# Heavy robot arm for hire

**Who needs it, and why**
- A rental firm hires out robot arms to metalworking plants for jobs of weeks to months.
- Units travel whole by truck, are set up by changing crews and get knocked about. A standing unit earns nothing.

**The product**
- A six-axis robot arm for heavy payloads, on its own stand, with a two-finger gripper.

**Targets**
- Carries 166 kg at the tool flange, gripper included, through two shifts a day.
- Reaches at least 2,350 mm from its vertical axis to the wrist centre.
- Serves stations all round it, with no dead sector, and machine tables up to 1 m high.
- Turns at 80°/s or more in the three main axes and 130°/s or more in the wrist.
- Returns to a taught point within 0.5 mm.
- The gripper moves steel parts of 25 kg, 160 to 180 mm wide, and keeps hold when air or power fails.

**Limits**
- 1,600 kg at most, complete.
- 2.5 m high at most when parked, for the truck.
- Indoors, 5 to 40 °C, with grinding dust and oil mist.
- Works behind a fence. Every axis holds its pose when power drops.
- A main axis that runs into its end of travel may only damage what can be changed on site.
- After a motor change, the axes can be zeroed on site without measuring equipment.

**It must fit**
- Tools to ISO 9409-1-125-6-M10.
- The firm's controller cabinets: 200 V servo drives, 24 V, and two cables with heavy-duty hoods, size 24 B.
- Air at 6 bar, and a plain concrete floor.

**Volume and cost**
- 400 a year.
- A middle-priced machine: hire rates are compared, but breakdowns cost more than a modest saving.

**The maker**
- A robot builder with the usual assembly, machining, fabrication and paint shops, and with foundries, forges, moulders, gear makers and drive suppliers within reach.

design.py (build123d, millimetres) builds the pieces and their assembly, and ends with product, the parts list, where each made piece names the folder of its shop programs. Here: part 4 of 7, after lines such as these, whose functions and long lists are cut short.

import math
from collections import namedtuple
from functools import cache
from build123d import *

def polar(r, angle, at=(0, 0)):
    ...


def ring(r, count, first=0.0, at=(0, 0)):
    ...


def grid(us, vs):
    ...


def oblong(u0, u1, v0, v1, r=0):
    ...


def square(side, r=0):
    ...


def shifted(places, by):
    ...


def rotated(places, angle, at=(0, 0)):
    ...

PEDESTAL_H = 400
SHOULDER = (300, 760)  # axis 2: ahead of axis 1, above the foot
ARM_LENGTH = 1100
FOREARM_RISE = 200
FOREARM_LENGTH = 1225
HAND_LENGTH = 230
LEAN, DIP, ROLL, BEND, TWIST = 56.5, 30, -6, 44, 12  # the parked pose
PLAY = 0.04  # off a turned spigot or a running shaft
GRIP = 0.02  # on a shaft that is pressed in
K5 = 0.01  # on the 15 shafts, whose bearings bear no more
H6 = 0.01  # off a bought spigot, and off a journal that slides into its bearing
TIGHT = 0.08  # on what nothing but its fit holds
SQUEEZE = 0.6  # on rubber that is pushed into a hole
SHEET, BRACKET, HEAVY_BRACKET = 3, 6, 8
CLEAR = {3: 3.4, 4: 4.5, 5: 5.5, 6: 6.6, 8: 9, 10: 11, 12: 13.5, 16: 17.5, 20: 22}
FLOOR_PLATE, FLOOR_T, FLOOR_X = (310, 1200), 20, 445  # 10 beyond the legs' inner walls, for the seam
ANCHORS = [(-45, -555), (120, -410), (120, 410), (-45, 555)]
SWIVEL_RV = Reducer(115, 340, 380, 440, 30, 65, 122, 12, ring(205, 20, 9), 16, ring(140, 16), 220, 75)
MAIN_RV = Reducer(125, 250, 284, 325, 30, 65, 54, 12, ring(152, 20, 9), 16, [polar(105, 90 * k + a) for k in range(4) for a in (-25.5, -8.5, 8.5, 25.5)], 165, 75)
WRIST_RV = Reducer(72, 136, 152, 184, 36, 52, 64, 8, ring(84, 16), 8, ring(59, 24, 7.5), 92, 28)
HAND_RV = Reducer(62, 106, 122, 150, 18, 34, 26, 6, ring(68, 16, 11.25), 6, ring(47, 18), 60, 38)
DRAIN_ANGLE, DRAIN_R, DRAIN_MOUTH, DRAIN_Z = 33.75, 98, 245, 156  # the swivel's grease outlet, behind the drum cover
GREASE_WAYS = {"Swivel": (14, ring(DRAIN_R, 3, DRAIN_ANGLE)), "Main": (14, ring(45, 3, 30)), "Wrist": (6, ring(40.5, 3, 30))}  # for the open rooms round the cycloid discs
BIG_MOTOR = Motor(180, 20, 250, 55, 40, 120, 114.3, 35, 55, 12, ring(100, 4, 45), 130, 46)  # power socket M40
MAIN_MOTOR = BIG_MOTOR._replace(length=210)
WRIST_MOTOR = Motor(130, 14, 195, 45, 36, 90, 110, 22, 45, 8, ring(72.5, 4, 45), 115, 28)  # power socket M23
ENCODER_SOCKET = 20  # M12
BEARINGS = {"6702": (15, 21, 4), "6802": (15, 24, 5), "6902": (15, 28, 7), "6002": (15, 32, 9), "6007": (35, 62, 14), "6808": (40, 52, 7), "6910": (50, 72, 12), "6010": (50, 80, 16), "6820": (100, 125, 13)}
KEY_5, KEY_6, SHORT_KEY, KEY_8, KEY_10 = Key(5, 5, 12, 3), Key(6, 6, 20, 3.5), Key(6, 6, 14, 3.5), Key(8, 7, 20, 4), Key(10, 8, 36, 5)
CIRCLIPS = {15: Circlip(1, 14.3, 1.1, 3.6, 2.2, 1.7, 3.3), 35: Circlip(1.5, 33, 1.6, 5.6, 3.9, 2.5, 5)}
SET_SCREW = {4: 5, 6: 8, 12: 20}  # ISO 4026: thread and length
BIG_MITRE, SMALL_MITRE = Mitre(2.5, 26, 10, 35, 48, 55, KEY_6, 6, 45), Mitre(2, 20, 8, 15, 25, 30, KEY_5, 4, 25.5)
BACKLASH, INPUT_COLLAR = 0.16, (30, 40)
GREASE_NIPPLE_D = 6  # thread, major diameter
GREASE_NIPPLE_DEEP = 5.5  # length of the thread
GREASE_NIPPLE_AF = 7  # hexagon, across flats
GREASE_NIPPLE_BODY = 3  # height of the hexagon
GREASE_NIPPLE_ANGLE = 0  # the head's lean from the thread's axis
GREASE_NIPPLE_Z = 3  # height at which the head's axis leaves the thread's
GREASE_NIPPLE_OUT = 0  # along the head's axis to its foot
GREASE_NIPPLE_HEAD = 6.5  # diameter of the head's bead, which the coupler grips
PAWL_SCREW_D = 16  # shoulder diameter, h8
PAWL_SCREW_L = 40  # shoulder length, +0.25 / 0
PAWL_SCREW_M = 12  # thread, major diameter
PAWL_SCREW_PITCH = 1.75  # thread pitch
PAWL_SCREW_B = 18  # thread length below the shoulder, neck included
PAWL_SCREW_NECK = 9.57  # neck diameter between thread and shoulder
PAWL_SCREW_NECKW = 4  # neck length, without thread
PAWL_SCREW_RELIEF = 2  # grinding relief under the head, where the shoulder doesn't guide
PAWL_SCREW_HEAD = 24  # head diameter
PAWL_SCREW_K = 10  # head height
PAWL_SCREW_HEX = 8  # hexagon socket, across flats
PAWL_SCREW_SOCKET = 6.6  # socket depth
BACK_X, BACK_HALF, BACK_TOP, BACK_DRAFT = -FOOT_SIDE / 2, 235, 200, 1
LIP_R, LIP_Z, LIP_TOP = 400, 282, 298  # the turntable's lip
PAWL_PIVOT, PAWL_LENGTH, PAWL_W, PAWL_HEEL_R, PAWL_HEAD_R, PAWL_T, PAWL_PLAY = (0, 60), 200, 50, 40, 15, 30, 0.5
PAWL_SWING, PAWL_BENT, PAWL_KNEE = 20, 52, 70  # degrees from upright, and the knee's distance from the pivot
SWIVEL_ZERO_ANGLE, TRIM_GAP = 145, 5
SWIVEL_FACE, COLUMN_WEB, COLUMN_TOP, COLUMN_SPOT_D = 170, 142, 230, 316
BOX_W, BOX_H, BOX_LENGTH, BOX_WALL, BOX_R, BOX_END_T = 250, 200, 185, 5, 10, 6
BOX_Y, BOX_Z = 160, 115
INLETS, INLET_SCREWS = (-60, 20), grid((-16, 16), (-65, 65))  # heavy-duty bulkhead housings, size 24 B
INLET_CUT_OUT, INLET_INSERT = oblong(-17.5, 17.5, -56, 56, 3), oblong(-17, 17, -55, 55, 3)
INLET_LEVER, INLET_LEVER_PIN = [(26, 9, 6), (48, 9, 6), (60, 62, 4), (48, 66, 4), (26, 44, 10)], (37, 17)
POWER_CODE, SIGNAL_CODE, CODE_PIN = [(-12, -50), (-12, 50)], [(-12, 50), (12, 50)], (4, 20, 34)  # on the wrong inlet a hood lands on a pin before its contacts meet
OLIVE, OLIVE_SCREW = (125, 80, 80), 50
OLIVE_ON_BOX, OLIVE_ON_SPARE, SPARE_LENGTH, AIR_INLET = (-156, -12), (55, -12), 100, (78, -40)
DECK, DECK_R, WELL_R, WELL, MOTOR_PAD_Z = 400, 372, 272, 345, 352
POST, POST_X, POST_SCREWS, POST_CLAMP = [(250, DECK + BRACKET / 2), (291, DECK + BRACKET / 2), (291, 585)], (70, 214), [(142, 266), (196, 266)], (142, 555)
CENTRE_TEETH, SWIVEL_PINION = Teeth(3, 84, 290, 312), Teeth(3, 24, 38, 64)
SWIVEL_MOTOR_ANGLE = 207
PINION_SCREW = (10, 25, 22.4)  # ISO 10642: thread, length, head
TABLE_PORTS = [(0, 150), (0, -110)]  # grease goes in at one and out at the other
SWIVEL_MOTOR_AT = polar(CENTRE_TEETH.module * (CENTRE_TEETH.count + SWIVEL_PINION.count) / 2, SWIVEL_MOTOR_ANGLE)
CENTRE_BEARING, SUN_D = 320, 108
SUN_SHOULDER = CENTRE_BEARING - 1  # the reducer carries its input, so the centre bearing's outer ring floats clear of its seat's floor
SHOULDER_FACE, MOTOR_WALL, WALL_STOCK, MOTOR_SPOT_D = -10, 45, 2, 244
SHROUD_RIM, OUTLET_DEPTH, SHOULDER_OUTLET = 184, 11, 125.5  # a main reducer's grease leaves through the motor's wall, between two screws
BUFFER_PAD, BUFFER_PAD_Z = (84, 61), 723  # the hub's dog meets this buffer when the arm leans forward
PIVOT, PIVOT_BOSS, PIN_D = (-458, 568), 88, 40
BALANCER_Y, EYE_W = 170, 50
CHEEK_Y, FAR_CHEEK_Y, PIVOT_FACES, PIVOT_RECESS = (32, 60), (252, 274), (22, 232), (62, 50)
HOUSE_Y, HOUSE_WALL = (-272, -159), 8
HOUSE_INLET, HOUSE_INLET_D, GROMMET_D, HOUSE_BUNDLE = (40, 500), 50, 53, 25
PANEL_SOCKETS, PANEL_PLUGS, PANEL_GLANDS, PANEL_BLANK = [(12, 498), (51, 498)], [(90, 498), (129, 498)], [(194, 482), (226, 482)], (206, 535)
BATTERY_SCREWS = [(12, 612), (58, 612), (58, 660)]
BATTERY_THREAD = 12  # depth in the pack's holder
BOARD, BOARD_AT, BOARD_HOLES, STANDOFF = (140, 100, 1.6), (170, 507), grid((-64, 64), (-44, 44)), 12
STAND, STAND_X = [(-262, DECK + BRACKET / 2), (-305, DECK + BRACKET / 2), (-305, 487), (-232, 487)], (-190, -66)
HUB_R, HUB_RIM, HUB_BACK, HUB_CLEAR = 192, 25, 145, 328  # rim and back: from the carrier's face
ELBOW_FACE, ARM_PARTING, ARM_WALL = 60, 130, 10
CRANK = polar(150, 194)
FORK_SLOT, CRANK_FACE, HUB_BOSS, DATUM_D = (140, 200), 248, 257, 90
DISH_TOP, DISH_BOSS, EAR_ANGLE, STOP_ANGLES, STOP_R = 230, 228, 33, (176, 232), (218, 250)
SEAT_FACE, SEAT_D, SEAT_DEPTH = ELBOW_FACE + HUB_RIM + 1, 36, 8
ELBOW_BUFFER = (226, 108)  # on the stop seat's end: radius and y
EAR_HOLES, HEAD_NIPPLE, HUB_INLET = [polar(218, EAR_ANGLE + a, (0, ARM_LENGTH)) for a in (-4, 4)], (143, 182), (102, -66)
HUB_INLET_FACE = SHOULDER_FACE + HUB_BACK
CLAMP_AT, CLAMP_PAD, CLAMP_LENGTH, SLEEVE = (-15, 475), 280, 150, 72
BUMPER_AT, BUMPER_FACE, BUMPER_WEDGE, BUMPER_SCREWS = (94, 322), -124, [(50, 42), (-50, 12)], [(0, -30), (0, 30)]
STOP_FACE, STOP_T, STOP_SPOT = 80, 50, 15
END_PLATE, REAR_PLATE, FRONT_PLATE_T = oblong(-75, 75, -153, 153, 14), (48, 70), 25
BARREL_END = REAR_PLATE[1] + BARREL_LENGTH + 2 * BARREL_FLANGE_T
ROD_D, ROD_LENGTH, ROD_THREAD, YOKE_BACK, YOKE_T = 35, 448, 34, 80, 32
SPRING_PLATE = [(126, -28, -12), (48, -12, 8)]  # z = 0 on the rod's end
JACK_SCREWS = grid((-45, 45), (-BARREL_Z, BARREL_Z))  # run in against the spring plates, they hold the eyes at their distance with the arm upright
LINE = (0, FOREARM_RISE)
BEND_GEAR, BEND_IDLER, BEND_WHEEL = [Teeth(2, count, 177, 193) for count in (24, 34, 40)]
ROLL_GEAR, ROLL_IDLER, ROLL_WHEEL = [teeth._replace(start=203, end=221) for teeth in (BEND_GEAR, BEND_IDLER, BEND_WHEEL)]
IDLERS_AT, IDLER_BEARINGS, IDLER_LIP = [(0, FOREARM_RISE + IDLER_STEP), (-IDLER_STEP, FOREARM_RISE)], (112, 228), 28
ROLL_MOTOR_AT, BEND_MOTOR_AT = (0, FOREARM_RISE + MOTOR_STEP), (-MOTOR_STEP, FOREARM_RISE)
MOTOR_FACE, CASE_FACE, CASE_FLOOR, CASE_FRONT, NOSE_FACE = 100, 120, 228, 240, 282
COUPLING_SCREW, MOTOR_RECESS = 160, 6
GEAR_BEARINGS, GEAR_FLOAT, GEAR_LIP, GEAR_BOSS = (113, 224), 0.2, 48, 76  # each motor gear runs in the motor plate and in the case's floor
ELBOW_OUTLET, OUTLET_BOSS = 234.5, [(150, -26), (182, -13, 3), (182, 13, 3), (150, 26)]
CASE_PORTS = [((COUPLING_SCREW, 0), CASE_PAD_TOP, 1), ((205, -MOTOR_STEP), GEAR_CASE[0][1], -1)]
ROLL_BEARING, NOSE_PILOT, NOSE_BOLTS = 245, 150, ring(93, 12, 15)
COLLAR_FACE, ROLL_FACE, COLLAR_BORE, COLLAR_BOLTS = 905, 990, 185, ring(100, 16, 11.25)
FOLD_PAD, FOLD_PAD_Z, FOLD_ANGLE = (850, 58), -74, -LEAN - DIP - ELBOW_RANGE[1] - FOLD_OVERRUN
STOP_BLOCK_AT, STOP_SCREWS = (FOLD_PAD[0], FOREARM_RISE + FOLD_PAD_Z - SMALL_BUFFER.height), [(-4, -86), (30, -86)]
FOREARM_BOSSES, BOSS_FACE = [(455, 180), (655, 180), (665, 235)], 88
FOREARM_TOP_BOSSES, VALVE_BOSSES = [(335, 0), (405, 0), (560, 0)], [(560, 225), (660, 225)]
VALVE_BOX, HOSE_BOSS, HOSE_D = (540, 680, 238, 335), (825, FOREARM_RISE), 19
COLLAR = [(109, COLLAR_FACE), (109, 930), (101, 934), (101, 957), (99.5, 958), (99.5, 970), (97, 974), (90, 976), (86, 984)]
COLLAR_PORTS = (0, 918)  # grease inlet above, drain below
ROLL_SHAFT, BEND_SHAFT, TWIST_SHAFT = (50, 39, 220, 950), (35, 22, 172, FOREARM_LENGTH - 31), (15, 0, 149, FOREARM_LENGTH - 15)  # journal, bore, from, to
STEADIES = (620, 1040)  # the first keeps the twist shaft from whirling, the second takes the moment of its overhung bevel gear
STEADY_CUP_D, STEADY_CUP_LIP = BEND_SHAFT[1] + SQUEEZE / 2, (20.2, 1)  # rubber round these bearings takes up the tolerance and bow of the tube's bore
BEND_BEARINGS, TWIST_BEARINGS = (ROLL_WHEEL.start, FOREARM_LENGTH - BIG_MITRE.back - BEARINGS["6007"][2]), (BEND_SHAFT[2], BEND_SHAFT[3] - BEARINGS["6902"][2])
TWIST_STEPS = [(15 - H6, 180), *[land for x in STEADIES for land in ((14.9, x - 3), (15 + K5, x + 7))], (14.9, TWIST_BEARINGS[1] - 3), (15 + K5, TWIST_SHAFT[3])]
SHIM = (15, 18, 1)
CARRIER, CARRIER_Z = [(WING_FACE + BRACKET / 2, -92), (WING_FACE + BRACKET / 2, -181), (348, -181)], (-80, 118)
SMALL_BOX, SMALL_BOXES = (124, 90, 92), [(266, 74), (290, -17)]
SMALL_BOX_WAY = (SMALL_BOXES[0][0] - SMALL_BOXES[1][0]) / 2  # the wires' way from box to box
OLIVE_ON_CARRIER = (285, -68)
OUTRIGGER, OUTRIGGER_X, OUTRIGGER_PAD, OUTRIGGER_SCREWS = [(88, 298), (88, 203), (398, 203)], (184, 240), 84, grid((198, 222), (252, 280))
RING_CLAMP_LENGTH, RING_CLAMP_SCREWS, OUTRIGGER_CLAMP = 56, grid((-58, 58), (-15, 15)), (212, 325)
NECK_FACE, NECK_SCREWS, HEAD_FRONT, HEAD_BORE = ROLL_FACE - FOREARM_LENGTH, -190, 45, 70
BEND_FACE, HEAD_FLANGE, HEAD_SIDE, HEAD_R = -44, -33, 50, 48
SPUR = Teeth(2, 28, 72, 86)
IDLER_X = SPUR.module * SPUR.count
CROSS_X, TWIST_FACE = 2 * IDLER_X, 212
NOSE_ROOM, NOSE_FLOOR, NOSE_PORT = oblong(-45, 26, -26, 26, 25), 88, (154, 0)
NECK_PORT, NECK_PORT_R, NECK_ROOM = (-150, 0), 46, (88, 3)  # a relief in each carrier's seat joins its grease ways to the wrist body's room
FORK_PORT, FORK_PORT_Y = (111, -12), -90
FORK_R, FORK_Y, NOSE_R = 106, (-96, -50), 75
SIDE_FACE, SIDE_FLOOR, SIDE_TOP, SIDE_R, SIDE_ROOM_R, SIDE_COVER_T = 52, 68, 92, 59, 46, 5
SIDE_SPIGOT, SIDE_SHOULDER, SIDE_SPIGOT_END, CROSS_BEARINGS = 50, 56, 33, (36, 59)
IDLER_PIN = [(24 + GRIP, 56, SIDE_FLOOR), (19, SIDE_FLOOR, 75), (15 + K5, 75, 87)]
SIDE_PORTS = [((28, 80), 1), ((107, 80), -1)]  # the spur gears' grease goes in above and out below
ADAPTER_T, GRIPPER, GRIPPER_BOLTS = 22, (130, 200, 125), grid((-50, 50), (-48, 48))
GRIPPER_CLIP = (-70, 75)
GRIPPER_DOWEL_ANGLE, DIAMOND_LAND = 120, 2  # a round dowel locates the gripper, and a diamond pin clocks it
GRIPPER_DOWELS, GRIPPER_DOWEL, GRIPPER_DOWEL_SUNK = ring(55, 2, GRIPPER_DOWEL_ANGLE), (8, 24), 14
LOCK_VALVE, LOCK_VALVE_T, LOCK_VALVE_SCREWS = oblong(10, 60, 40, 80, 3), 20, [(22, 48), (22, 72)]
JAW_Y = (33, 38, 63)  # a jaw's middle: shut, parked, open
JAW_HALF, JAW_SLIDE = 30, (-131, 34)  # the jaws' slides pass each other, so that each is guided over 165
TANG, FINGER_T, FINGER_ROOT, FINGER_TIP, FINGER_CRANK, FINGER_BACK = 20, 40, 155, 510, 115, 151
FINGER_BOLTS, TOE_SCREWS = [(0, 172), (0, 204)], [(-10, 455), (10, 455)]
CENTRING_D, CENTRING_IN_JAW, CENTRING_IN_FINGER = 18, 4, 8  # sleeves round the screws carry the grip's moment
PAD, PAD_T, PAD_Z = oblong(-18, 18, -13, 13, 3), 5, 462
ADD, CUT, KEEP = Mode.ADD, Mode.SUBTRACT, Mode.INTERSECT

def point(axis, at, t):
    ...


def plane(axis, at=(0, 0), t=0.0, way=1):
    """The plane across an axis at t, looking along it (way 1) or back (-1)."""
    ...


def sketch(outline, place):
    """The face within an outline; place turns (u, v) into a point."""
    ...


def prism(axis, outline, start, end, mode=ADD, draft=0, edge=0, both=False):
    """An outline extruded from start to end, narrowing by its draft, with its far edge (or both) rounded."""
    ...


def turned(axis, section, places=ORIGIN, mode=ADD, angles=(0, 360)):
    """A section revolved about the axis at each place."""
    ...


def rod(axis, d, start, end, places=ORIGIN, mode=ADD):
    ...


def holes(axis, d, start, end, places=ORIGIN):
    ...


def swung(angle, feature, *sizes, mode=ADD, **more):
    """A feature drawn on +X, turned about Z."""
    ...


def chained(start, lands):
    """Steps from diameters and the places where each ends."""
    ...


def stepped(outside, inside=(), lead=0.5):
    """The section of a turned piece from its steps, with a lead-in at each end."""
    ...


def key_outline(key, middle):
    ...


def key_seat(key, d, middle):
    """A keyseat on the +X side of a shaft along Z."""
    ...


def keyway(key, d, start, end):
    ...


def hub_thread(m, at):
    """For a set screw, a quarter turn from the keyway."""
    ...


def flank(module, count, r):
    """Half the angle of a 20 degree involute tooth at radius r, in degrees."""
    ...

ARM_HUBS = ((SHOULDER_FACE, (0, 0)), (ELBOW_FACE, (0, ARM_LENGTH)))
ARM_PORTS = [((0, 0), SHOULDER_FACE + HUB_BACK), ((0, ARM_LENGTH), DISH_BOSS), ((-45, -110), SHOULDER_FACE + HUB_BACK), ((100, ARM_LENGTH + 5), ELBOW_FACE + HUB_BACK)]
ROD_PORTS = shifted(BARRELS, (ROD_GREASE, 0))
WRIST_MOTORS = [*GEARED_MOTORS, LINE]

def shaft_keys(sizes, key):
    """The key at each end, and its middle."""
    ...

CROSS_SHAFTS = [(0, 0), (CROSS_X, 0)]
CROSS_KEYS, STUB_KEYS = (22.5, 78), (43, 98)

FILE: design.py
@cache
def set_screw(m):
    """ISO 4026; z = 0 on its top."""
    with BuildPart() as screw:
        turned("Z", [(0, -SET_SCREW[m]), (0.4 * m, -SET_SCREW[m]), (m / 2, 0.1 * m - SET_SCREW[m]), (m / 2, 0), (0, 0)])
        prism("Z", ring(0.29 * m, 6), -m / 2, 0, CUT)
    return screw.part


def make_pinion_screw():
    """ISO 10642; z = 0 on its top."""
    m, length, head = PINION_SCREW
    with BuildPart() as screw:
        turned("Z", [(0, -length), (m / 2 - 1, -length), (m / 2, 1 - length), (m / 2, (m - head) / 2), (head / 2, 0), (0, 0)])
        prism("Z", ring(0.35 * m, 6), -0.44 * m, 0, CUT)
    return screw.part


def bound(plug):
    """A taper plug binds with a quarter of its length out of the port."""
    return Pos(0, 0, plug.length / 4)


@cache
def taper_plug(plug):
    """DIN 906; z = 0 on its top, and the thread has its nominal size at half its length."""
    small, large, edge = plug.d / 2 - plug.length / 64, plug.d / 2 + plug.length / 64, 0.6 * plug.pitch
    with BuildPart() as screw:
        turned("Z", [(0, -plug.length), (small - edge, -plug.length), (small + edge / 32, edge - plug.length), (large - edge / 32, -edge), (large - edge, 0), (0, 0)])
        prism("Z", ring(plug.key / math.sqrt(3), 6), -plug.key_depth, 0, CUT)
    return screw.part


@cache
def circlip(d):
    """DIN 471, as it sits in its groove."""
    clip = CIRCLIPS[d]
    inner = clip.groove / 2
    with BuildPart() as snap_ring:
        with BuildSketch():
            with Locations((0, 0.2 * clip.back)):
                Circle(inner + 0.8 * clip.back)
            with Locations((0, -0.6 * inner)):
                Rectangle(3 * clip.gap, inner + clip.lug, align=(Align.CENTER, Align.MAX))
            Circle(inner + clip.lug, mode=KEEP)
            Circle(inner, mode=CUT)
            Rectangle(clip.gap, d, align=(Align.CENTER, Align.MAX), mode=CUT)
            with Locations(*grid((-clip.gap, clip.gap), (-math.sqrt((inner + clip.lug - clip.hole) ** 2 - clip.gap ** 2),))):
                Circle(clip.hole / 2, mode=CUT)
        extrude(amount=clip.t)
    return snap_ring.part


def reducer_races(rv):
    """Sections of a reducer's two main bearings and of its lip seal."""
    r, wall = rv.carrier / 2, (rv.body - rv.carrier) / 2
    end = rv.length - 12
    return [oblong(r - 0.4 * wall, r + 0.5 * wall, z, z + wall) for z in (7 + wall, end - wall - 2)] + [oblong(r, r + 0.5 * wall, 6, 6 + 0.6 * wall)]


@cache
def reducer_case(name):
    rv = REDUCERS[name]
    with BuildPart() as case:
        turned("Z", stepped([(rv.body - H6, 6, rv.flange_from), (rv.flange, rv.flange_from, rv.flange_to), (rv.body - H6, rv.flange_to, rv.length - 12)], [(rv.carrier + 1, 6, rv.length - 12)]))
        for race in reducer_races(rv):
            turned("Z", race, mode=CUT)
        turned("Z", oblong(rv.body / 2 - 2.4, rv.body / 2, rv.case_ring - 2, rv.case_ring + 2), mode=CUT)
        holes("Z", CLEAR[rv.case_m], rv.flange_from, rv.flange_to, rv.case_bolts)
        if name in ("Main", "Wrist"):  # three-armed guard over the spur stage, open to the grease
            r, top = rv.carrier / 2 + 2, rv.length + 0.5
            turned("Z", [(r, rv.length - 13), (r + 2, rv.length - 13), (r + 2, top + 2, 3), (rv.bore / 2 + 0.5, top + 2), (rv.bore / 2 + 0.5, top), (r, top, 1)])
            for angle in range(0, 360, 120):
                turned("Z", oblong(rv.bore / 2 + 8, r + 3, rv.length - 12, top + 3), mode=CUT, angles=(angle - 50, angle + 50))
    return case.part


def o_ring_groove(bore, way):
    turned("Z", oblong(bore / 2 - 0.5, bore / 2 + 3.5, 0, way * 2.4), mode=CUT)


@cache
def reducer_carrier(name):
    rv = REDUCERS[name]
    gear = (rv.carrier - rv.bore) / 2 - 6
    cranks = ring((rv.bore + gear) / 2 + 0.5, 3, 90)
    with BuildPart() as carrier:
        turned("Z", stepped([(rv.carrier - H6, 0, rv.length - 12)], [(rv.bore, 0, rv.length - 12)]))
        for (r, z0, _), _, (_, z1, _), _ in reducer_races(rv)[:2]:
            turned("Z", oblong(r - PLAY, rv.carrier, z0 - PLAY, z1 + PLAY), mode=CUT)
        rod("Z", gear / 3, rv.length - 12, rv.length, cranks)
        rod("Z", gear, rv.length - 10, rv.length - 2, cranks)
        holes("Z", rv.carrier_m, 0, 2 * rv.carrier_m, rv.carrier_bolts)
        o_ring_groove(rv.o_ring, 1)
        holes("Z", rv.bore + 8, *INPUT_COLLAR)
        if name in GREASE_WAYS:
            holes("Z", GREASE_WAYS[name][0], 0, rv.length - 12, GREASE_WAYS[name][1])
    return carrier.part


@cache
def reducer_ring(name, which):
    """0: a main bearing, 2: the lip seal."""
    with BuildPart() as race:
        turned("Z", reducer_races(REDUCERS[name])[which])
    return race.part


def make_swivel_sun():
    start, top = SWIVEL_FACE + 15, SUN_SHOULDER + BEARINGS["6820"][2]
    with BuildPart() as sun:
        turned("Z", stepped([(SWIVEL_RV.bore - 2 * PLAY, start, CENTRE_TEETH.start), (SUN_D + TIGHT, CENTRE_TEETH.start, SUN_SHOULDER), (BEARINGS["6820"][0] + GRIP, SUN_SHOULDER, top)], [(86, start, top)]))
        turned("Z", oblong(SWIVEL_RV.bore / 2 - 1, SWIVEL_RV.bore / 2 + 3.5, SWIVEL_FACE + INPUT_COLLAR[0] + PLAY, SWIVEL_FACE + INPUT_COLLAR[1] - PLAY))
        key_seat(KEY_8, SUN_D, (CENTRE_TEETH.start + CENTRE_TEETH.end) / 2)
    return sun.part


def make_main_input_gear():
    """z = 0 on the motor's flange. The motor alone carries it: its shank stands free in the carrier."""
    with BuildPart() as gear:
        turned("Z", stepped(chained(10, [(MAIN_RV.bore - 3, MOTOR_WALL + MAIN_RV.length - 11), (MAIN_RV.bore - 0.5, MOTOR_WALL + MAIN_RV.length + 2)]),
                            [(MAIN_MOTOR.shaft, 10, MAIN_MOTOR.shaft_length), (CLEAR[10], MAIN_MOTOR.shaft_length, 75), (18, 75, MOTOR_WALL + MAIN_RV.length + 2)]))
        keyway(KEY_10, MAIN_MOTOR.shaft, 10, MAIN_MOTOR.shaft_length)
    return gear.part


def make_wrist_input():
    with BuildPart() as sleeve:
        turned("Z", stepped([(WRIST_RV.bore - 2 * PLAY, 15, WRIST_RV.length + 2)], [(ROLL_SHAFT[0] + PLAY, 15, WRIST_RV.length + 2)]))
        turned("Z", oblong(WRIST_RV.bore / 2 - 1, WRIST_RV.bore / 2 + 3.5, INPUT_COLLAR[0] + PLAY, INPUT_COLLAR[1] - PLAY))
        keyway(KEY_8, ROLL_SHAFT[0], 15, WRIST_RV.length + 2)
    return sleeve.part


def make_hand_input():
    """z = 0 on the apex of its bevel gear."""
    with BuildPart() as shaft:
        turned("Z", stepped([(15 + K5, 15, SMALL_MITRE.back), (HAND_RV.bore - 2 * PLAY, SMALL_MITRE.back, TWIST_FACE - CROSS_X - 10)]))
        rod("Z", HAND_RV.bore + 7, TWIST_FACE - CROSS_X - INPUT_COLLAR[0] - PLAY, TWIST_FACE - CROSS_X - INPUT_COLLAR[1] + PLAY)
        key_seat(KEY_5, 15, CROSS_KEYS[0])
    return shaft.part


def motor_outline(motor):
    half, cut = motor.side / 2 - 2, 0.31 * motor.side
    return [(*polar(math.hypot(half, half - cut), 90 * k + way * math.degrees(math.atan2(half - cut, half))), 6) for k in range(4) for way in (-1, 1)]


def motor_sockets(motor):
    """The middles of the power and the encoder socket."""
    return Vector((motor.side + motor.socket) / 2 + 2, -motor.socket / 2 - 4, motor.brake / 2 - motor.length), Vector(motor.side / 2 + 16, 15, -motor.length - motor.cap / 2)


@cache
def motor_stator(name):
    motor = MOTORS[name]
    back = motor.brake - motor.length
    with BuildPart() as stator:
        prism("Z", square(motor.side, motor.side / 7), -motor.flange_t, 0)
        prism("Z", motor_outline(motor), -motor.flange_t, back, edge=2)
        for angle in range(0, 360, 90):
            for y in (-0.1 * motor.side, 0, 0.1 * motor.side):
                swung(angle, prism, "X", oblong(y - 3, y + 3, back + 15, -motor.flange_t - 15), motor.side / 2 - 5, motor.side, mode=CUT)
        turned("Z", stepped([(motor.spigot - H6, -1, 5)]))
        holes("Z", motor.shaft + 5 + 2 * PLAY, back, 5)
        holes("Z", motor.side / 2 + 2, back + 15, -30)
        holes("Z", CLEAR[motor.m], -motor.flange_t, 0, motor.bolts)
        o_ring_groove(motor.o_ring, -1)
    return stator.part


def motor_key(motor):
    return (KEY_10 if motor.shaft > 30 else KEY_6), motor.shaft, motor.shaft_length / 2 + 5


@cache
def motor_rotor(name):
    motor = MOTORS[name]
    back, journal = motor.brake - motor.length + 15 + PLAY, motor.shaft + 5
    with BuildPart() as rotor:
        turned("Z", stepped([(journal, 4 - motor.length, back), (motor.side / 2, back, -30 - PLAY), (journal, -30 - PLAY, 10), (motor.shaft - PLAY / 2, 10, motor.shaft_length)]))
        key_seat(*motor_key(motor))
        if motor.shaft > 30:
            holes("Z", 10, motor.shaft_length - 25, motor.shaft_length)
    return rotor.part


@cache
def motor_brake(name):
    motor = MOTORS[name]
    at = motor_sockets(motor)[0]
    with BuildPart() as brake:
        prism("Z", motor_outline(motor), motor.brake - motor.length, -motor.length, edge=3, both=True)
        prism("X", shifted(square(motor.socket, 3), (at.Y, at.Z)), motor.side / 2 - 25, at.X + motor.socket / 2, edge=2)
        holes("Z", motor.shaft + 6, -motor.length, 0)
    return brake.part


@cache
def motor_encoder(name):
    motor = MOTORS[name]
    at = motor_sockets(motor)[1]
    with BuildPart() as encoder:
        turned("Z", [(0, -motor.length), (motor.cap_d / 2, -motor.length), (motor.cap_d / 2 - 2, -motor.length - motor.cap, 6), (0, -motor.length - motor.cap)])
        prism("X", shifted(square(ENCODER_SOCKET, 3), (at.Y, at.Z)), motor.cap_d / 2 - 14, at.X + ENCODER_SOCKET / 2, edge=2)
    return encoder.part


@cache
def bearing_ring(size, outer):
    bore, d, width = BEARINGS[size]
    split = bore + 0.4 * (d - bore) + (2 * PLAY if outer else 0)
    with BuildPart() as race:
        turned("Z", stepped([(d, 0, width)], [(split, 0, width)], 0.3) if outer else stepped([(split, 0, width)], [(bore, 0, width)], 0.3))
        turned("Z", [(split / 2, width / 4), (split / 2 + (d - bore) / 8, width / 2), (split / 2, 3 * width / 4)], mode=CUT if outer else ADD)
    return race.part


def make_bearing_cup():
    """It is stretched over the outer ring, which lies between its two lips."""
    (_, d, width), (hole, lip) = BEARINGS["6702"], STEADY_CUP_LIP
    with BuildPart() as cup:
        turned("Z", stepped([(STEADY_CUP_D, -lip, width + lip)], [(hole, -lip, 0), (d, 0, width), (hole, width, width + lip)], 0.3))
    return cup.part


@cache
def parallel_key(key):
    """x = 0 on the shaft's surface."""
    with BuildPart() as bar:
        prism("X", key_outline(key, 0), -key.sunk, key.h - key.sunk)
    return bar.part


@cache
def mitre_gear(gear):
    """Apex on the origin, back toward +Z; a tooth stands on +X."""
    m, r, count = gear.module, gear.module * gear.count / 2, gear.count * math.sqrt(2)
    cone, toe, lean = r * math.sqrt(2), 1 - gear.face / (r * math.sqrt(2)), math.sqrt(0.5)
    side = [((r + h * lean) / (r - h * lean), (flank(m, count, cone + h) - 0.1) * math.sqrt(2)) for h in (-1.25 * m, -0.5 * m, 0.25 * m, 1.02 * m)]
    star = [polar(slope, 360 * k / gear.count + way * angle) for k in range(gear.count) for way in (-1, 1) for slope, angle in side[::-way]]
    tip, root = (r + m * lean, r - m * lean), (r - 2 * m * lean, r + 2 * m * lean)
    with BuildPart() as mitre:
        loft([sketch(star, lambda p: Vector(p[0] * z, p[1] * z, z)) for z in (0.4 * r, gear.back + 1)], ruled=True)
        turned("Z", [(gear.bore / 2, root[1] * toe), (root[0] * toe, root[1] * toe), (tip[0] * toe, tip[1] * toe), tip, root, (gear.hub / 2, root[1]),
                     (gear.hub / 2, gear.back - 2), (gear.hub / 2 - 2, gear.back), (gear.bore / 2, gear.back)], mode=KEEP)
        keyway(gear.key, gear.bore, 0, gear.back)
        hub_thread(gear.screw, gear.screw_at)
    return mitre.part


@cache
def sleeve(bore, d, length):
    """A bush or a washer."""
    with BuildPart() as tube:
        turned("Z", oblong(bore / 2, d / 2, 0, length))
    return tube.part


@cache
def lip_seal(bore, d, width):
    """Its lip is drawn free, inside the shaft's diameter."""
    with BuildPart() as seal:
        turned("Z", [((d + SQUEEZE) / 2, 0), ((d + SQUEEZE) / 2, width), (bore / 2 + 1, width), (bore / 2 - 1.2, width / 3), (bore / 2 + 1, 0)])
    return seal.part


@cache
def o_ring(bore):
    with BuildPart() as cord:
        Torus(bore / 2 + 1.5, 1.5)
    return cord.part


def make_olive_box():
    """Its back lies on z = 0."""
    w, h, depth = OLIVE
    with BuildPart() as box:
        prism("Z", oblong(-w / 2, w / 2, -h / 2, h / 2, 5), 0, depth - 14, edge=1)
        prism("Z", oblong(-w / 2, w / 2, -h / 2, h / 2, 5), depth - 14, depth, edge=3)
        turned("Z", [(0, depth), (16, depth), (15, depth + 5), (11, depth + 5), (11, depth + 2), (0, depth + 2)], [(12, 0)])
        holes("Z", CLEAR[5], 0, depth, [(-OLIVE_SCREW, 0), (OLIVE_SCREW, 0)])
        holes("Z", 11, 10, depth, [(-OLIVE_SCREW, 0), (OLIVE_SCREW, 0)])
        holes("Y", CLEAR[5], -h / 2, h / 2, [(-OLIVE_SCREW, 25), (OLIVE_SCREW, 25)])
        holes("Y", 11, 10 - h / 2, h / 2, [(-OLIVE_SCREW, 25), (OLIVE_SCREW, 25)])
    return box.part


def make_valve_box():
    with BuildPart() as box:
        prism("Y", oblong(*VALVE_BOX[:2], 210, 250, 5), BOSS_FACE, BOSS_FACE + 6)
        prism("Y", oblong(*VALVE_BOX, 8), BOSS_FACE, BOSS_FACE + 85, edge=5)
        holes("Y", CLEAR[6], BOSS_FACE, BOSS_FACE + 6, VALVE_BOSSES)
    return box.part


def make_bumper():
    """Lies on z = 0."""
    with BuildPart() as bumper:
        prism("X", [(-50, 0), (50, 0), (*BUMPER_WEDGE[0], 6), (*BUMPER_WEDGE[1], 3)], -22, 22)
        holes("Z", CLEAR[8], 0, 50, BUMPER_SCREWS)
        holes("Z", 16, 7, 50, BUMPER_SCREWS)
    return bumper.part


@cache
def stop_buffer(size):
    """Stands on z = 0."""
    with BuildPart() as buffer:
        turned("Z", [(0, -size.stud), (size.m / 2, -size.stud), (size.m / 2, 0), (size.d / 2, 0), (size.d / 2, size.height, 3), (0, size.height)])
    return buffer.part

def make_pawl_screw():
    down = (Align.CENTER, Align.CENTER, Align.MAX)
    with BuildPart() as screw:
        with Locations((0, 0, PAWL_SCREW_L + PAWL_SCREW_K)):
            Cylinder(PAWL_SCREW_HEAD / 2, PAWL_SCREW_K, align=down)
        chamfer(screw.edges().group_by(Axis.Z)[-1], 0.04 * PAWL_SCREW_HEAD)
        with BuildSketch(Plane.XY.offset(PAWL_SCREW_L + PAWL_SCREW_K)):
            RegularPolygon(PAWL_SCREW_HEX / 2, 6, major_radius=False)
        extrude(amount=-PAWL_SCREW_SOCKET, mode=Mode.SUBTRACT)
        with Locations((0, 0, PAWL_SCREW_L)):
            Cylinder(0.47 * PAWL_SCREW_D, PAWL_SCREW_RELIEF, align=down)
        with Locations((0, 0, PAWL_SCREW_L - PAWL_SCREW_RELIEF)):
            Cylinder(PAWL_SCREW_D / 2, PAWL_SCREW_L - PAWL_SCREW_RELIEF, align=down)  # the ground shoulder
        chamfer(screw.edges().group_by(Axis.Z)[0], 0.03 * PAWL_SCREW_D)
        Cylinder(PAWL_SCREW_NECK / 2, PAWL_SCREW_NECKW, align=down)
        with Locations((0, 0, -PAWL_SCREW_NECKW)):
            Cylinder(PAWL_SCREW_M / 2, PAWL_SCREW_B - PAWL_SCREW_NECKW, align=down)  # the thread, at its major diameter
        chamfer(screw.edges().group_by(Axis.Z)[0], 0.6 * PAWL_SCREW_PITCH)
    return screw.part


def make_grease_nipple_nipple():
    lean = math.radians(GREASE_NIPPLE_ANGLE)
    along = (math.sin(lean), 0, math.cos(lean))
    with BuildPart() as nipple:
        Cylinder(GREASE_NIPPLE_D / 2, GREASE_NIPPLE_DEEP, align=(Align.CENTER, Align.CENTER, Align.MAX))
        chamfer(nipple.edges().group_by(Axis.Z)[0], 0.6)
        with BuildSketch():
            RegularPolygon(GREASE_NIPPLE_AF / 2, 6, major_radius=False, rotation=30)  # a flat faces +x
        extrude(amount=GREASE_NIPPLE_BODY)
        with BuildSketch(Plane(origin=(0, 0, GREASE_NIPPLE_Z), x_dir=(along[2], 0, -along[0]), z_dir=(0, -1, 0))):  # half the head
            f = GREASE_NIPPLE_OUT
            Polygon((0, 0), (3, 0), (3, f), (2.45, f + 1.4), (2.45, f + 2.8), (GREASE_NIPPLE_HEAD / 2, f + 3.8), (GREASE_NIPPLE_HEAD / 2, f + 4.9), (1.6, f + 7.5), (0, f + 7.5), align=None)
        revolve(axis=Axis((0, 0, GREASE_NIPPLE_Z), along))
        with Locations(Plane(origin=(0, 0, GREASE_NIPPLE_Z), x_dir=(along[2], 0, -along[0]), z_dir=along).offset(GREASE_NIPPLE_OUT + 7.5)):
            Cylinder(1, 1, mode=Mode.SUBTRACT)
            with Locations((0, 0, -0.9)):
                Sphere(0.9)  # the ball that closes it
        with Locations((0, 0, -GREASE_NIPPLE_DEEP)):
            Cylinder(1.25, GREASE_NIPPLE_DEEP + GREASE_NIPPLE_Z, align=(Align.CENTER, Align.CENTER, Align.MIN), mode=Mode.SUBTRACT)
    return nipple.part


def make_inlet_grommet():
    """z = 0 outside the wall."""
    r, bore = GROMMET_D / 2, HOUSE_BUNDLE / 2
    with BuildPart() as grommet:
        turned("Z", [(bore, -HOUSE_WALL - 3, 2), (r - 2, -HOUSE_WALL - 3), (r + 1, -HOUSE_WALL), (r, -HOUSE_WALL), (r, 0), (r + 5, 0), (r + 5, 4, 2), (bore, 4, 2)])
    return grommet.part


def make_seat_plug():
    with BuildPart() as plug:
        turned("Z", stepped([(SEAT_D + 2 * SQUEEZE, 0, SEAT_DEPTH - 2)], lead=1))
    return plug.part


def make_lock_valve():
    with BuildPart() as valve:
        prism("X", LOCK_VALVE, GRIPPER[0] / 2, GRIPPER[0] / 2 + LOCK_VALVE_T, edge=1)
        holes("X", CLEAR[4], 0, GRIPPER[0], LOCK_VALVE_SCREWS)
    return valve.part


def make_edge_trim():
    with BuildPart() as trim:
        turned("Z", [(LIP_R - 12, LIP_Z), (LIP_R - 12, LIP_Z - 9, 2), (LIP_R + 5, LIP_Z - 9, 4), (LIP_R + 5, LIP_Z + 6, 2), (LIP_R, LIP_Z + 6), (LIP_R, LIP_Z)],
               angles=(SWIVEL_ZERO_ANGLE + TRIM_GAP / 2, SWIVEL_ZERO_ANGLE + 360 - TRIM_GAP / 2))
    return trim.part


def jaw_way(play, way=1):
    """Sections of a jaw's slide with its rollers, and of the neck on it."""
    top = ADAPTER_T + GRIPPER[2]
    return oblong(way * (4 + play), way * (40 - play), top - 45 + play, top - 12 - play), oblong(way * (4 + play), way * (25 - play), top - 20, top + 4)


def make_gripper_body():
    w, length, h = GRIPPER
    with BuildPart() as body:
        prism("Y", [(-w / 2 + 6, ADAPTER_T), (w / 2 - 6, ADAPTER_T), (w / 2, ADAPTER_T + 14), (w / 2, ADAPTER_T + h, 5), (-w / 2, ADAPTER_T + h, 5), (-w / 2, ADAPTER_T + 14)], -length / 2, length / 2, edge=3, both=True)
        rod("Y", 56, -length / 2 - 5, length / 2 + 5, [(0, ADAPTER_T + 42)])
        for way in (-1, 1):
            slide, neck = jaw_way(0, way)
            prism("Y", slide, way * (JAW_Y[0] + JAW_SLIDE[0]), way * (JAW_Y[2] + JAW_SLIDE[1]), CUT)
            prism("Y", neck, way * (JAW_Y[0] - JAW_HALF), way * (JAW_Y[2] + JAW_HALF), CUT)
        prism("Y", oblong(-13, 13, ADAPTER_T + h - 58, ADAPTER_T + h - 44), 2 - length / 2, length / 2 - 2, CUT)
        holes("Z", CLEAR[10], ADAPTER_T, ADAPTER_T + h, GRIPPER_BOLTS)
        holes("Z", 18, ADAPTER_T + 62, ADAPTER_T + h, GRIPPER_BOLTS)
        holes("X", 6, w / 2 - 12, w / 2, [GRIPPER_CLIP])
        holes("X", 4, w / 2 - 12, w / 2, LOCK_VALVE_SCREWS)
        holes("Z", GRIPPER_DOWEL[0] + PLAY / 2, ADAPTER_T, ADAPTER_T + GRIPPER_DOWEL[1] / 2, GRIPPER_DOWELS)
    return body.part


def make_gripper_jaw():
    top, (slide, neck) = ADAPTER_T + GRIPPER[2], jaw_way(PLAY)
    with BuildPart() as jaw:
        prism("Y", slide, *JAW_SLIDE)
        prism("Y", neck, -JAW_HALF, JAW_HALF)
        prism("X", [(30, top - 44), (30, top - 57), (-80, top - 57), (-80, top - 46), (-30, top - 46), (-30, top - 44)], 0.5, 12)
        prism("Y", oblong(-41, 41, top + 1, FINGER_ROOT), -JAW_HALF, JAW_HALF)
        prism("X", [(-30, FINGER_ROOT), (30, FINGER_ROOT), (20, 222, 8), (-20, 222, 8)], -TANG / 2, TANG / 2)
        holes("X", 12, -TANG / 2, TANG / 2, FINGER_BOLTS)
        for way in (-1, 1):
            holes("X", CENTRING_D, way * TANG / 2, way * (TANG / 2 - CENTRING_IN_JAW), FINGER_BOLTS)
    return jaw.part


def make_finger_pad():
    with BuildPart() as pad:
        prism("Z", PAD, 0, PAD_T, edge=1)
    return pad.part


@cache
def hexagon(across, height, bore):
    """A nut, or a tapped post."""
    with BuildPart() as nut:
        prism("Z", ring(across / math.sqrt(3), 6), 0, height)
        turned("Z", stepped([(1.17 * across, 0, height)], lead=0.08 * across), mode=KEEP)
        holes("Z", bore, 0, height)
    return nut.part


@cache
def lock_nut(m):
    """ISO 10511."""
    across, metal, height = {4: (7, 3.2, 5), 5: (8, 4.7, 6.2)}[m]
    with BuildPart() as nut:
        add(hexagon(across, metal, m))
        turned("Z", [(m / 2, metal), (0.47 * across, metal), (0.4 * across, height), (m / 2, height)])
    return nut.part


@cache
def standoff(across, height, m, stud):
    with BuildPart() as post:
        prism("Z", ring(across / math.sqrt(3), 6), 0, height)
        rod("Z", m, -stud, 0)
        holes("Z", m, height - 2.5 * m, height)
    return post.part


def make_anchor_stud():
    """What stands above the floor."""
    with BuildPart() as stud:
        turned("Z", stepped([(20, -70, 0)], lead=1))
    return stud.part


@cache
def p_clip(d):
    """Its tab lies on z = 0 round the screw; the bundle runs along y."""
    with BuildPart() as clip:
        rod("Y", d + 4, -10, 10, [clip_middle(d)])
        prism("Z", oblong(-9, clip_middle(d)[0], -9, 9, 3), 0, SHEET)
        holes("Y", d, -10, 10, [clip_middle(d)])
        holes("Z", CLEAR[6], 0, SHEET)
    return clip.part


def clip_middle(d):
    return d / 2 + 12, d / 2 + 2.5


@cache
def bulkhead(bore, m=16):
    """A round socket, gland or air fitting with a fine-threaded neck; z = 0 on the panel."""
    with BuildPart() as fitting:
        turned("Z", stepped([(m, -13, 0), (m + 3, 0, 20)]))
        prism("Z", ring(m / 2 + 4.5, 6), 0, 6)
        turned("Z", oblong(0, bore / 2, -13, 20) if bore else oblong(4, 6, 8, 20), mode=CUT)
    return fitting.part


@cache
def blanking_plug(d):
    with BuildPart() as plug:
        turned("Z", stepped([(d + SQUEEZE, -8, 0), (d + 5, 0, 2)]))
    return plug.part


@cache
def make_inlet_housing():
    with BuildPart() as housing:
        prism("Z", oblong(-21.5, 21.5, -70, 70, 4), 0, 5)
        prism("Z", oblong(-21, 21, -60, 60, 4), 5, 29)
        for side, end in grid((-1, 1), (-1, 1)):
            rod("X", 10, side * 20, side * 31, [(end * INLET_LEVER_PIN[0], INLET_LEVER_PIN[1])])
            prism("X", [(end * y, z, r) for y, z, r in INLET_LEVER], side * 26.5, side * 29.5)
        prism("Z", INLET_INSERT, 0, 29, CUT)
        holes("Z", CLEAR[4], 0, 5, INLET_SCREWS)
    return housing.part


def inlet_insert(code):
    with BuildPart() as insert:
        prism("Z", INLET_INSERT, -12, 20)
        rod("Z", *CODE_PIN, code)
    return insert.part


def inlet_hood(code):
    with BuildPart() as hood:
        prism("Z", oblong(-26, 26, -60, 60, 8), 29, 95, edge=7)
        prism("Z", INLET_INSERT, 20, 29)
        rod("Z", 36, 95, 112)
        holes("Z", CODE_PIN[0] + 0.2, CODE_PIN[1], CODE_PIN[2] + 1, code)
    return hood.part


def make_battery_pack():
    inside = HOUSE_Y[0] + HOUSE_WALL
    with BuildPart() as pack:
        prism("Y", [(0, 588, 5), (100, 588, 5), (100, 672, 5), (48, 672, 5), (0, 618, 5)], inside, inside + 38, edge=4)
        holes("Y", 5, inside, inside + BATTERY_THREAD, BATTERY_SCREWS)
    return pack.part


def make_coupling():
    """In the forearm's lengths."""
    start, step, end = MOTOR_FACE + 10, TWIST_SHAFT[2], BEND_SHAFT[2] - SHIM[2]
    with BuildPart() as coupling:
        turned("Z", stepped([(42, start, end)], [(WRIST_MOTOR.shaft, start, step), (TWIST_SHAFT[0], step, end)]))
        keyway(KEY_6, WRIST_MOTOR.shaft, start, step)
        keyway(KEY_5, TWIST_SHAFT[0], step, end)
        hub_thread(6, COUPLING_SCREW)
    return coupling.part


@cache
def dowel(d, length):
    """ISO 2338."""
    with BuildPart() as pin:
        turned("Z", stepped([(d, 0, length)]))
    return pin.part


def make_diamond_pin():
    """Its shank is pressed in; its head bears on two lands, along y, and leaves room along x."""
    d, length = GRIPPER_DOWEL
    relief = [(DIAMOND_LAND / 2, -d / 2), (d, -d / 2), (d, d / 2), (DIAMOND_LAND / 2, d / 2), (DIAMOND_LAND / 2 + d / 2 * math.tan(math.radians(30)), 0)]
    with BuildPart() as pin:
        turned("Z", stepped([(d + GRIP, 0, GRIPPER_DOWEL_SUNK), (d, GRIPPER_DOWEL_SUNK, length)]))
        for angle in (0, 180):
            prism("Z", rotated(relief, angle), GRIPPER_DOWEL_SUNK, length, CUT)
    return pin.part


def make_end_cap():
    with BuildPart() as cap:
        rod("Z", HEAD_BORE + SQUEEZE, -8, 0)
        holes("Z", HEAD_BORE - 6, -8, -2)
    return cap.part


REDUCERS = {"Swivel": SWIVEL_RV, "Main": MAIN_RV, "Wrist": WRIST_RV, "Hand": HAND_RV}
MOTORS = {"Shoulder": BIG_MOTOR, "Main": MAIN_MOTOR, "Wrist": WRIST_MOTOR}

# ======== Where the links stand
BASE = Pos(0, 0, PEDESTAL_H)
ARM = BASE * Pos(SHOULDER[0], 0, SHOULDER[1]) * Rot(0, -LEAN, 0)
FORE = ARM * Pos(0, 0, ARM_LENGTH) * Rot(0, LEAN + DIP, 0)
WRIST = FORE * Pos(FOREARM_LENGTH, 0, FOREARM_RISE) * Rot(ROLL, 0, 0)
FORK = WRIST * Rot(0, BEND, 0)
TOOL = FORK * Pos(HAND_LENGTH, 0, 0) * Rot(0, 90, 0) * Rot(0, 0, 180 - TWIST)
PULL = (ARM * Pos(CRANK[0], 0, CRANK[1])).position - (BASE * Pos(PIVOT[0], 0, PIVOT[1])).position
BALANCER = BASE * Pos(PIVOT[0], BALANCER_Y, PIVOT[1]) * Rot(0, -math.degrees(math.atan2(PULL.Z, PULL.X)), 0)
ROD_START = PULL.length - YOKE_BACK - ROD_LENGTH
SPRING_START = ROD_START + SPRING_PLATE[0][2]
SPRING_LENGTH = BARREL_END - SPRING_START


def on(link, axis, at=(0, 0), t=0.0, way=1, turn=0.0):
    """A place on a link whose z runs along one of the link's axes."""
    return link * plane(axis, at, t, way).location * Rot(0, 0, turn)


def tilted(link, angle, at=(0, 0)):
    """The link's frame, moved to a place and turned about Y toward +Z."""
    return link * Pos(point("Y", at, 0)) * Rot(0, -angle, 0)


BOXES = [BASE * Pos(BACK_X, y, BOX_Z) for y in (-BOX_Y, BOX_Y)]
BOX_REARS = [-length - 2 * BOX_END_T for length in (BOX_LENGTH, SPARE_LENGTH)]
ELBOW_BOXES = [on(FORE, "Y", at, CARRIER[1][1] - BRACKET / 2, -1) for at in SMALL_BOXES]
OLIVES = [on(BOXES[0], "Y", OLIVE_ON_BOX, -BOX_W / 2, -1, -90), on(BOXES[1], "X", OLIVE_ON_SPARE, BOX_REARS[1] - SHEET, -1, 90), on(FORE, "Y", OLIVE_ON_CARRIER, CARRIER[1][1] + BRACKET / 2),
          on(BASE, "Y", (sum(STAND_X) / 2, STAND[2][1] + BRACKET / 2 + OLIVE[1] / 2), STAND[1][0] + OLIVE[2], -1)]
MOTOR_AT = {"Main": [on(BASE, "Z", SWIVEL_MOTOR_AT, MOTOR_PAD_Z, -1, 90), on(FORE, "Y", (0, 0), ELBOW_FACE - MOTOR_WALL, 1, 90)],
            "Shoulder": [on(BASE, "Y", SHOULDER, SHOULDER_FACE - MOTOR_WALL, 1, 90)],
            "Wrist": [on(FORE, "X", at, MOTOR_FACE, 1, turn) for at, turn in zip(WRIST_MOTORS, (180, 90, 90))]}
CASE_AT = {"Swivel": [on(BASE, "Z", t=SWIVEL_FACE)], "Main": [on(ARM, "Y", at, face) for face, at in ARM_HUBS],
           "Wrist": [on(FORE, "X", LINE, ROLL_FACE, -1), on(FORK, "Y", t=BEND_FACE, way=-1)], "Hand": [on(FORK, "X", t=TWIST_FACE, way=-1)]}
CARRIER_AT = {"Swivel": CASE_AT["Swivel"], "Main": [on(BASE, "Y", SHOULDER, SHOULDER_FACE), on(FORE, "Y", t=ELBOW_FACE)],
              "Wrist": [on(WRIST, "X", t=NECK_FACE, way=-1), on(WRIST, "Y", t=BEND_FACE, way=-1)], "Hand": [on(TOOL, "Z", t=TWIST_FACE - HAND_LENGTH, way=-1)]}
JAWS = [TOOL * Rot(0, 0, turn) * Pos(0, JAW_Y[1], 0) for turn in (180, 0)]
FINGERS = [TOOL * Pos((TANG + FINGER_T) / 2, way * JAW_Y[1], 0) for way in (-1, 1)]
MOTOR_BACKS = {**MOTOR_AT, "Wrist": [*MOTOR_AT["Wrist"][:2], MOTOR_AT["Wrist"][2] * Rot(0, 0, 45)]}  # the middle motor's sockets stand between its neighbours
DRIVE_LINE = on(FORE, "X", LINE)


def half_tooth(teeth):
    return 180 / teeth.count


def meshing(teeth, toward, gap):
    """The turn that sets a tooth, or a gap, toward the other wheel."""
    return Rot(0, 0, toward + gap * half_tooth(teeth))


SUN = BASE * meshing(CENTRE_TEETH, SWIVEL_MOTOR_ANGLE, 0)
BEND_TURN = -2 * half_tooth(BEND_WHEEL)
ROLL_LINE, BEND_LINE, TWIST_LINE = DRIVE_LINE * meshing(ROLL_WHEEL, 90, 0), DRIVE_LINE * Rot(0, 0, 180 + BEND_TURN), DRIVE_LINE * Rot(0, 0, ROLL)
ROLL_IDLER_AT, ROLL_DRIVER = on(FORE, "X", IDLERS_AT[0]) * meshing(ROLL_IDLER, -90, 1), on(FORE, "X", ROLL_MOTOR_AT) * meshing(ROLL_GEAR, -90, 0)
BEND_IDLER_AT, BEND_DRIVER = on(FORE, "X", IDLERS_AT[1]) * meshing(BEND_IDLER, 0, 1), on(FORE, "X", BEND_MOTOR_AT) * meshing(BEND_GEAR, 0, 0)
ROTOR_AT = {"Main": [on(BASE, "Z", SWIVEL_MOTOR_AT, MOTOR_PAD_Z, -1) * meshing(SWIVEL_PINION, 180 - SWIVEL_MOTOR_ANGLE, 1), MOTOR_AT["Main"][1]], "Shoulder": MOTOR_AT["Shoulder"],
            "Wrist": [p * Pos(0, 0, MOTOR_FACE) for p in (ROLL_DRIVER, BEND_DRIVER, TWIST_LINE)]}
INPUT_GEARS = [ROTOR_AT["Shoulder"][0], ROTOR_AT["Main"][1]]
STUB = on(WRIST, "Y", way=-1) * meshing(BIG_MITRE, 180 + BEND_TURN - ROLL, 1)
CROSS_TURN = 180 + half_tooth(SMALL_MITRE) - BEND
CROSS = [on(FORK, "Y", at, turn=CROSS_TURN) for at in CROSS_SHAFTS]
IDLER = on(FORK, "Y", (IDLER_X, 0)) * meshing(SPUR, -CROSS_TURN, 1)
HAND_INPUT = on(FORK, "X", t=CROSS_X) * meshing(SMALL_MITRE, -CROSS_TURN, 1)
BIG_MITRES = [BEND_LINE * Pos(0, 0, FOREARM_LENGTH) * Rot(180, 0, 0), STUB]
SMALL_MITRES = [TWIST_LINE * Pos(0, 0, FOREARM_LENGTH) * Rot(180, 0, 0), *CROSS, HAND_INPUT]
BEARING_AT = {"6820": [BASE * Pos(0, 0, SUN_SHOULDER)], "6010": [DRIVE_LINE * Pos(0, 0, ROLL_BEARING)],
              "6007": [DRIVE_LINE * Pos(0, 0, x) for x in BEND_BEARINGS],
              "6802": [DRIVE_LINE * Pos(0, 0, TWIST_BEARINGS[0])], "6902": [DRIVE_LINE * Pos(0, 0, TWIST_BEARINGS[1])], "6702": [DRIVE_LINE * Pos(0, 0, x) for x in STEADIES],
              "6808": [gear * Pos(0, 0, x) for gear in (ROLL_DRIVER, BEND_DRIVER) for x in GEAR_BEARINGS],
              "6910": [on(WRIST, "Y", t=HEAD_SIDE - BEARINGS["6910"][2])],
              "6002": [p * Pos(0, 0, y) for p in CROSS for y in CROSS_BEARINGS] + [IDLER * Pos(0, 0, IDLER_PIN[2][1])]
              + [idler * Pos(0, 0, x) for idler in (ROLL_IDLER_AT, BEND_IDLER_AT) for x in IDLER_BEARINGS]}


def keyed(shaft, d, *middles):
    return [shaft * Pos(d / 2, 0, z) for z in middles]


def line_keys(line, sizes, key, wanted=None):
    return keyed(line, sizes[0], *[middle for size, middle in shaft_keys(sizes, key) if size == (wanted or key)])


def key_name(key):
    return "Short key" if key == SHORT_KEY else f"Key {key.w}"


KEYS_AT = {KEY_10: [p for rotor in (ROTOR_AT["Main"][0], *INPUT_GEARS) for p in keyed(rotor, *motor_key(MAIN_MOTOR)[1:])],
           KEY_8: keyed(SUN, SUN_D, (CENTRE_TEETH.start + CENTRE_TEETH.end) / 2) + line_keys(ROLL_LINE, ROLL_SHAFT, KEY_8) + keyed(STUB, ROLL_SHAFT[0], STUB_KEYS[1]),
           KEY_6: [p for rotor in ROTOR_AT["Wrist"] for p in keyed(rotor, *motor_key(WRIST_MOTOR)[1:])] + line_keys(BEND_LINE, BEND_SHAFT, KEY_6) + keyed(STUB, BIG_MITRE.bore, STUB_KEYS[0]),
           SHORT_KEY: line_keys(BEND_LINE, BEND_SHAFT, KEY_6, SHORT_KEY),
           KEY_5: line_keys(TWIST_LINE, TWIST_SHAFT, KEY_5) + keyed(CROSS[0], 15, *CROSS_KEYS) + keyed(CROSS[1], 15, *CROSS_KEYS) + keyed(HAND_INPUT, 15, CROSS_KEYS[0])}


def on_shaft(hub, d, at, m=6):
    """A set screw whose tip bears on the diameter d."""
    return on(hub, "Y", (0, at), d / 2 + SET_SCREW[m])


HUB_SCREWS = [on_shaft(TWIST_LINE, TWIST_STEPS[0][0], COUPLING_SCREW), *[on_shaft(gear, BIG_MITRE.bore, BIG_MITRE.screw_at) for gear in BIG_MITRES]]
SMALL_HUB_SCREWS = [on_shaft(gear, SMALL_MITRE.bore, SMALL_MITRE.screw_at, 4) for gear in SMALL_MITRES]
SHIMS = [TWIST_LINE * Pos(0, 0, x) for x in (BEND_SHAFT[2] - SHIM[2], BEND_SHAFT[3])]
GREASE_PLUGS = [*[on(ARM, "Y", at, top) for at, top in ARM_PORTS], *[on(BASE, "Z", at, WELL - 3) for at in TABLE_PORTS], *[on(FORE, "Z", *port) for port in CASE_PORTS],
                *[on(link, "Z", at, way * r, way) for link, at, r in ((WRIST, (0, 0), HEAD_R), (FORK, NOSE_PORT, NOSE_R)) for way in (1, -1)],
                on(DRIVE_LINE, "Y", COLLAR_PORTS, -COLLAR[0][0], -1), on(WRIST, "Z", NECK_PORT, -NECK_PORT_R, -1), on(FORK, "Y", FORK_PORT, FORK_PORT_Y, -1),
                *[on(FORK, "Z", at, way * SIDE_R, way) for at, way in SIDE_PORTS]]
LARGE_PLUGS = [on(BASE * Rot(0, 0, DRAIN_ANGLE), "X", (0, DRAIN_Z), DRAIN_MOUTH), on(tilted(BASE, SHOULDER_OUTLET, SHOULDER), "X", (SHOULDER_FACE - OUTLET_DEPTH, 0), SHROUD_RIM),
               on(tilted(FORE, ELBOW_OUTLET), "X", (ELBOW_FACE - OUTLET_DEPTH, 0), OUTLET_BOSS[1][0]), on(ARM, "Y", HUB_INLET, HUB_INLET_FACE)]
NIPPLES = [*[on(BALANCER * Pos(BARREL_END, 0, 0), "Y", at, END_PLATE[1][0]) for at in ROD_PORTS],
           on(tilted(ARM, HEAD_NIPPLE[0], (0, ARM_LENGTH)), "X", (HEAD_NIPPLE[1], 0), HUB_R - 1.4), on(DRIVE_LINE, "Y", COLLAR_PORTS, COLLAR[0][0])]
JACKS = [on(BALANCER, "X", at, REAR_PLATE[0], -1) for at in JACK_SCREWS]
FLOOR_PLATES = [Rot(0, 0, turn) * Pos(FLOOR_X, 0, 0) for turn in (0, 180)]
ANCHOR_AT = [plate * Pos(*at, FLOOR_T) for plate in FLOOR_PLATES for at in ANCHORS]
INLET_AT = [on(BOXES[0], "X", (y, 0), BOX_REARS[0] - SHEET, -1) for y in INLETS]
AIR_AT = on(BOXES[0], "X", AIR_INLET, BOX_REARS[0] - SHEET, -1)
PANEL = on(BASE, "Y", t=HOUSE_Y[0] - SHEET, way=-1)

BOARD_PLACE = on(BASE, "Y", BOARD_AT, HOUSE_Y[1] - HOUSE_WALL - STANDOFF, -1)
BOX_SOCKETS = [on(box, "X", (0, SMALL_BOX[2] / 2), way * SMALL_BOX[0] / 2, way) for box in ELBOW_BOXES for way in (-1, 1)]
BOX_PLUGS = [on(box, "Y", (way * SMALL_BOX_WAY, SMALL_BOX[2] / 2), way * (SMALL_BOX[1] / 2 - 0.8), way) for box, way in zip(ELBOW_BOXES, (1, -1))]
BULKHEADS = [(PANEL * Pos(*at), SHEET) for at in PANEL_SOCKETS] + [(p, 6) for p in BOX_SOCKETS] + [(AIR_AT, SHEET)]
GLANDS = [PANEL * Pos(*at) for at in PANEL_GLANDS]
PINS = [on(ARM, "Y", CRANK, CRANK_FACE), on(BASE, "Y", PIVOT, PIVOT_FACES[1])]
LONG_CLAMP = ARM * Pos(CLAMP_AT[0], CLAMP_PAD, CLAMP_AT[1])
SHORT_CLAMPS = [BASE * Pos(POST_CLAMP[0], POST[1][0] + BRACKET / 2, POST_CLAMP[1]), on(FORE, "X", (OUTRIGGER_CLAMP[1], OUTRIGGER[1][1] - HEAVY_BRACKET / 2), OUTRIGGER_CLAMP[0], 1, 180)]
BUMPER, HEEL = on(ARM, "X", BUMPER_AT, BUMPER_FACE, -1, 180), ARM * Pos(0, STOP_FACE, 0)
FOLD_STOP = tilted(ARM, FOLD_ANGLE, (0, ARM_LENGTH)) * Pos(point("Y", STOP_BLOCK_AT, STOP_FACE))
PAWL_AT = BASE * Pos(BACK_X + PAWL_PLAY, *PAWL_PIVOT) * Rot(-PAWL_SWING, 0, 0)
BUFFERS = [on(BASE, "Z", BUFFER_PAD, BUFFER_PAD_Z, -1), on(tilted(ARM, STOP_ANGLES[0], (0, ARM_LENGTH)), "Z", ELBOW_BUFFER, 0, -1)]
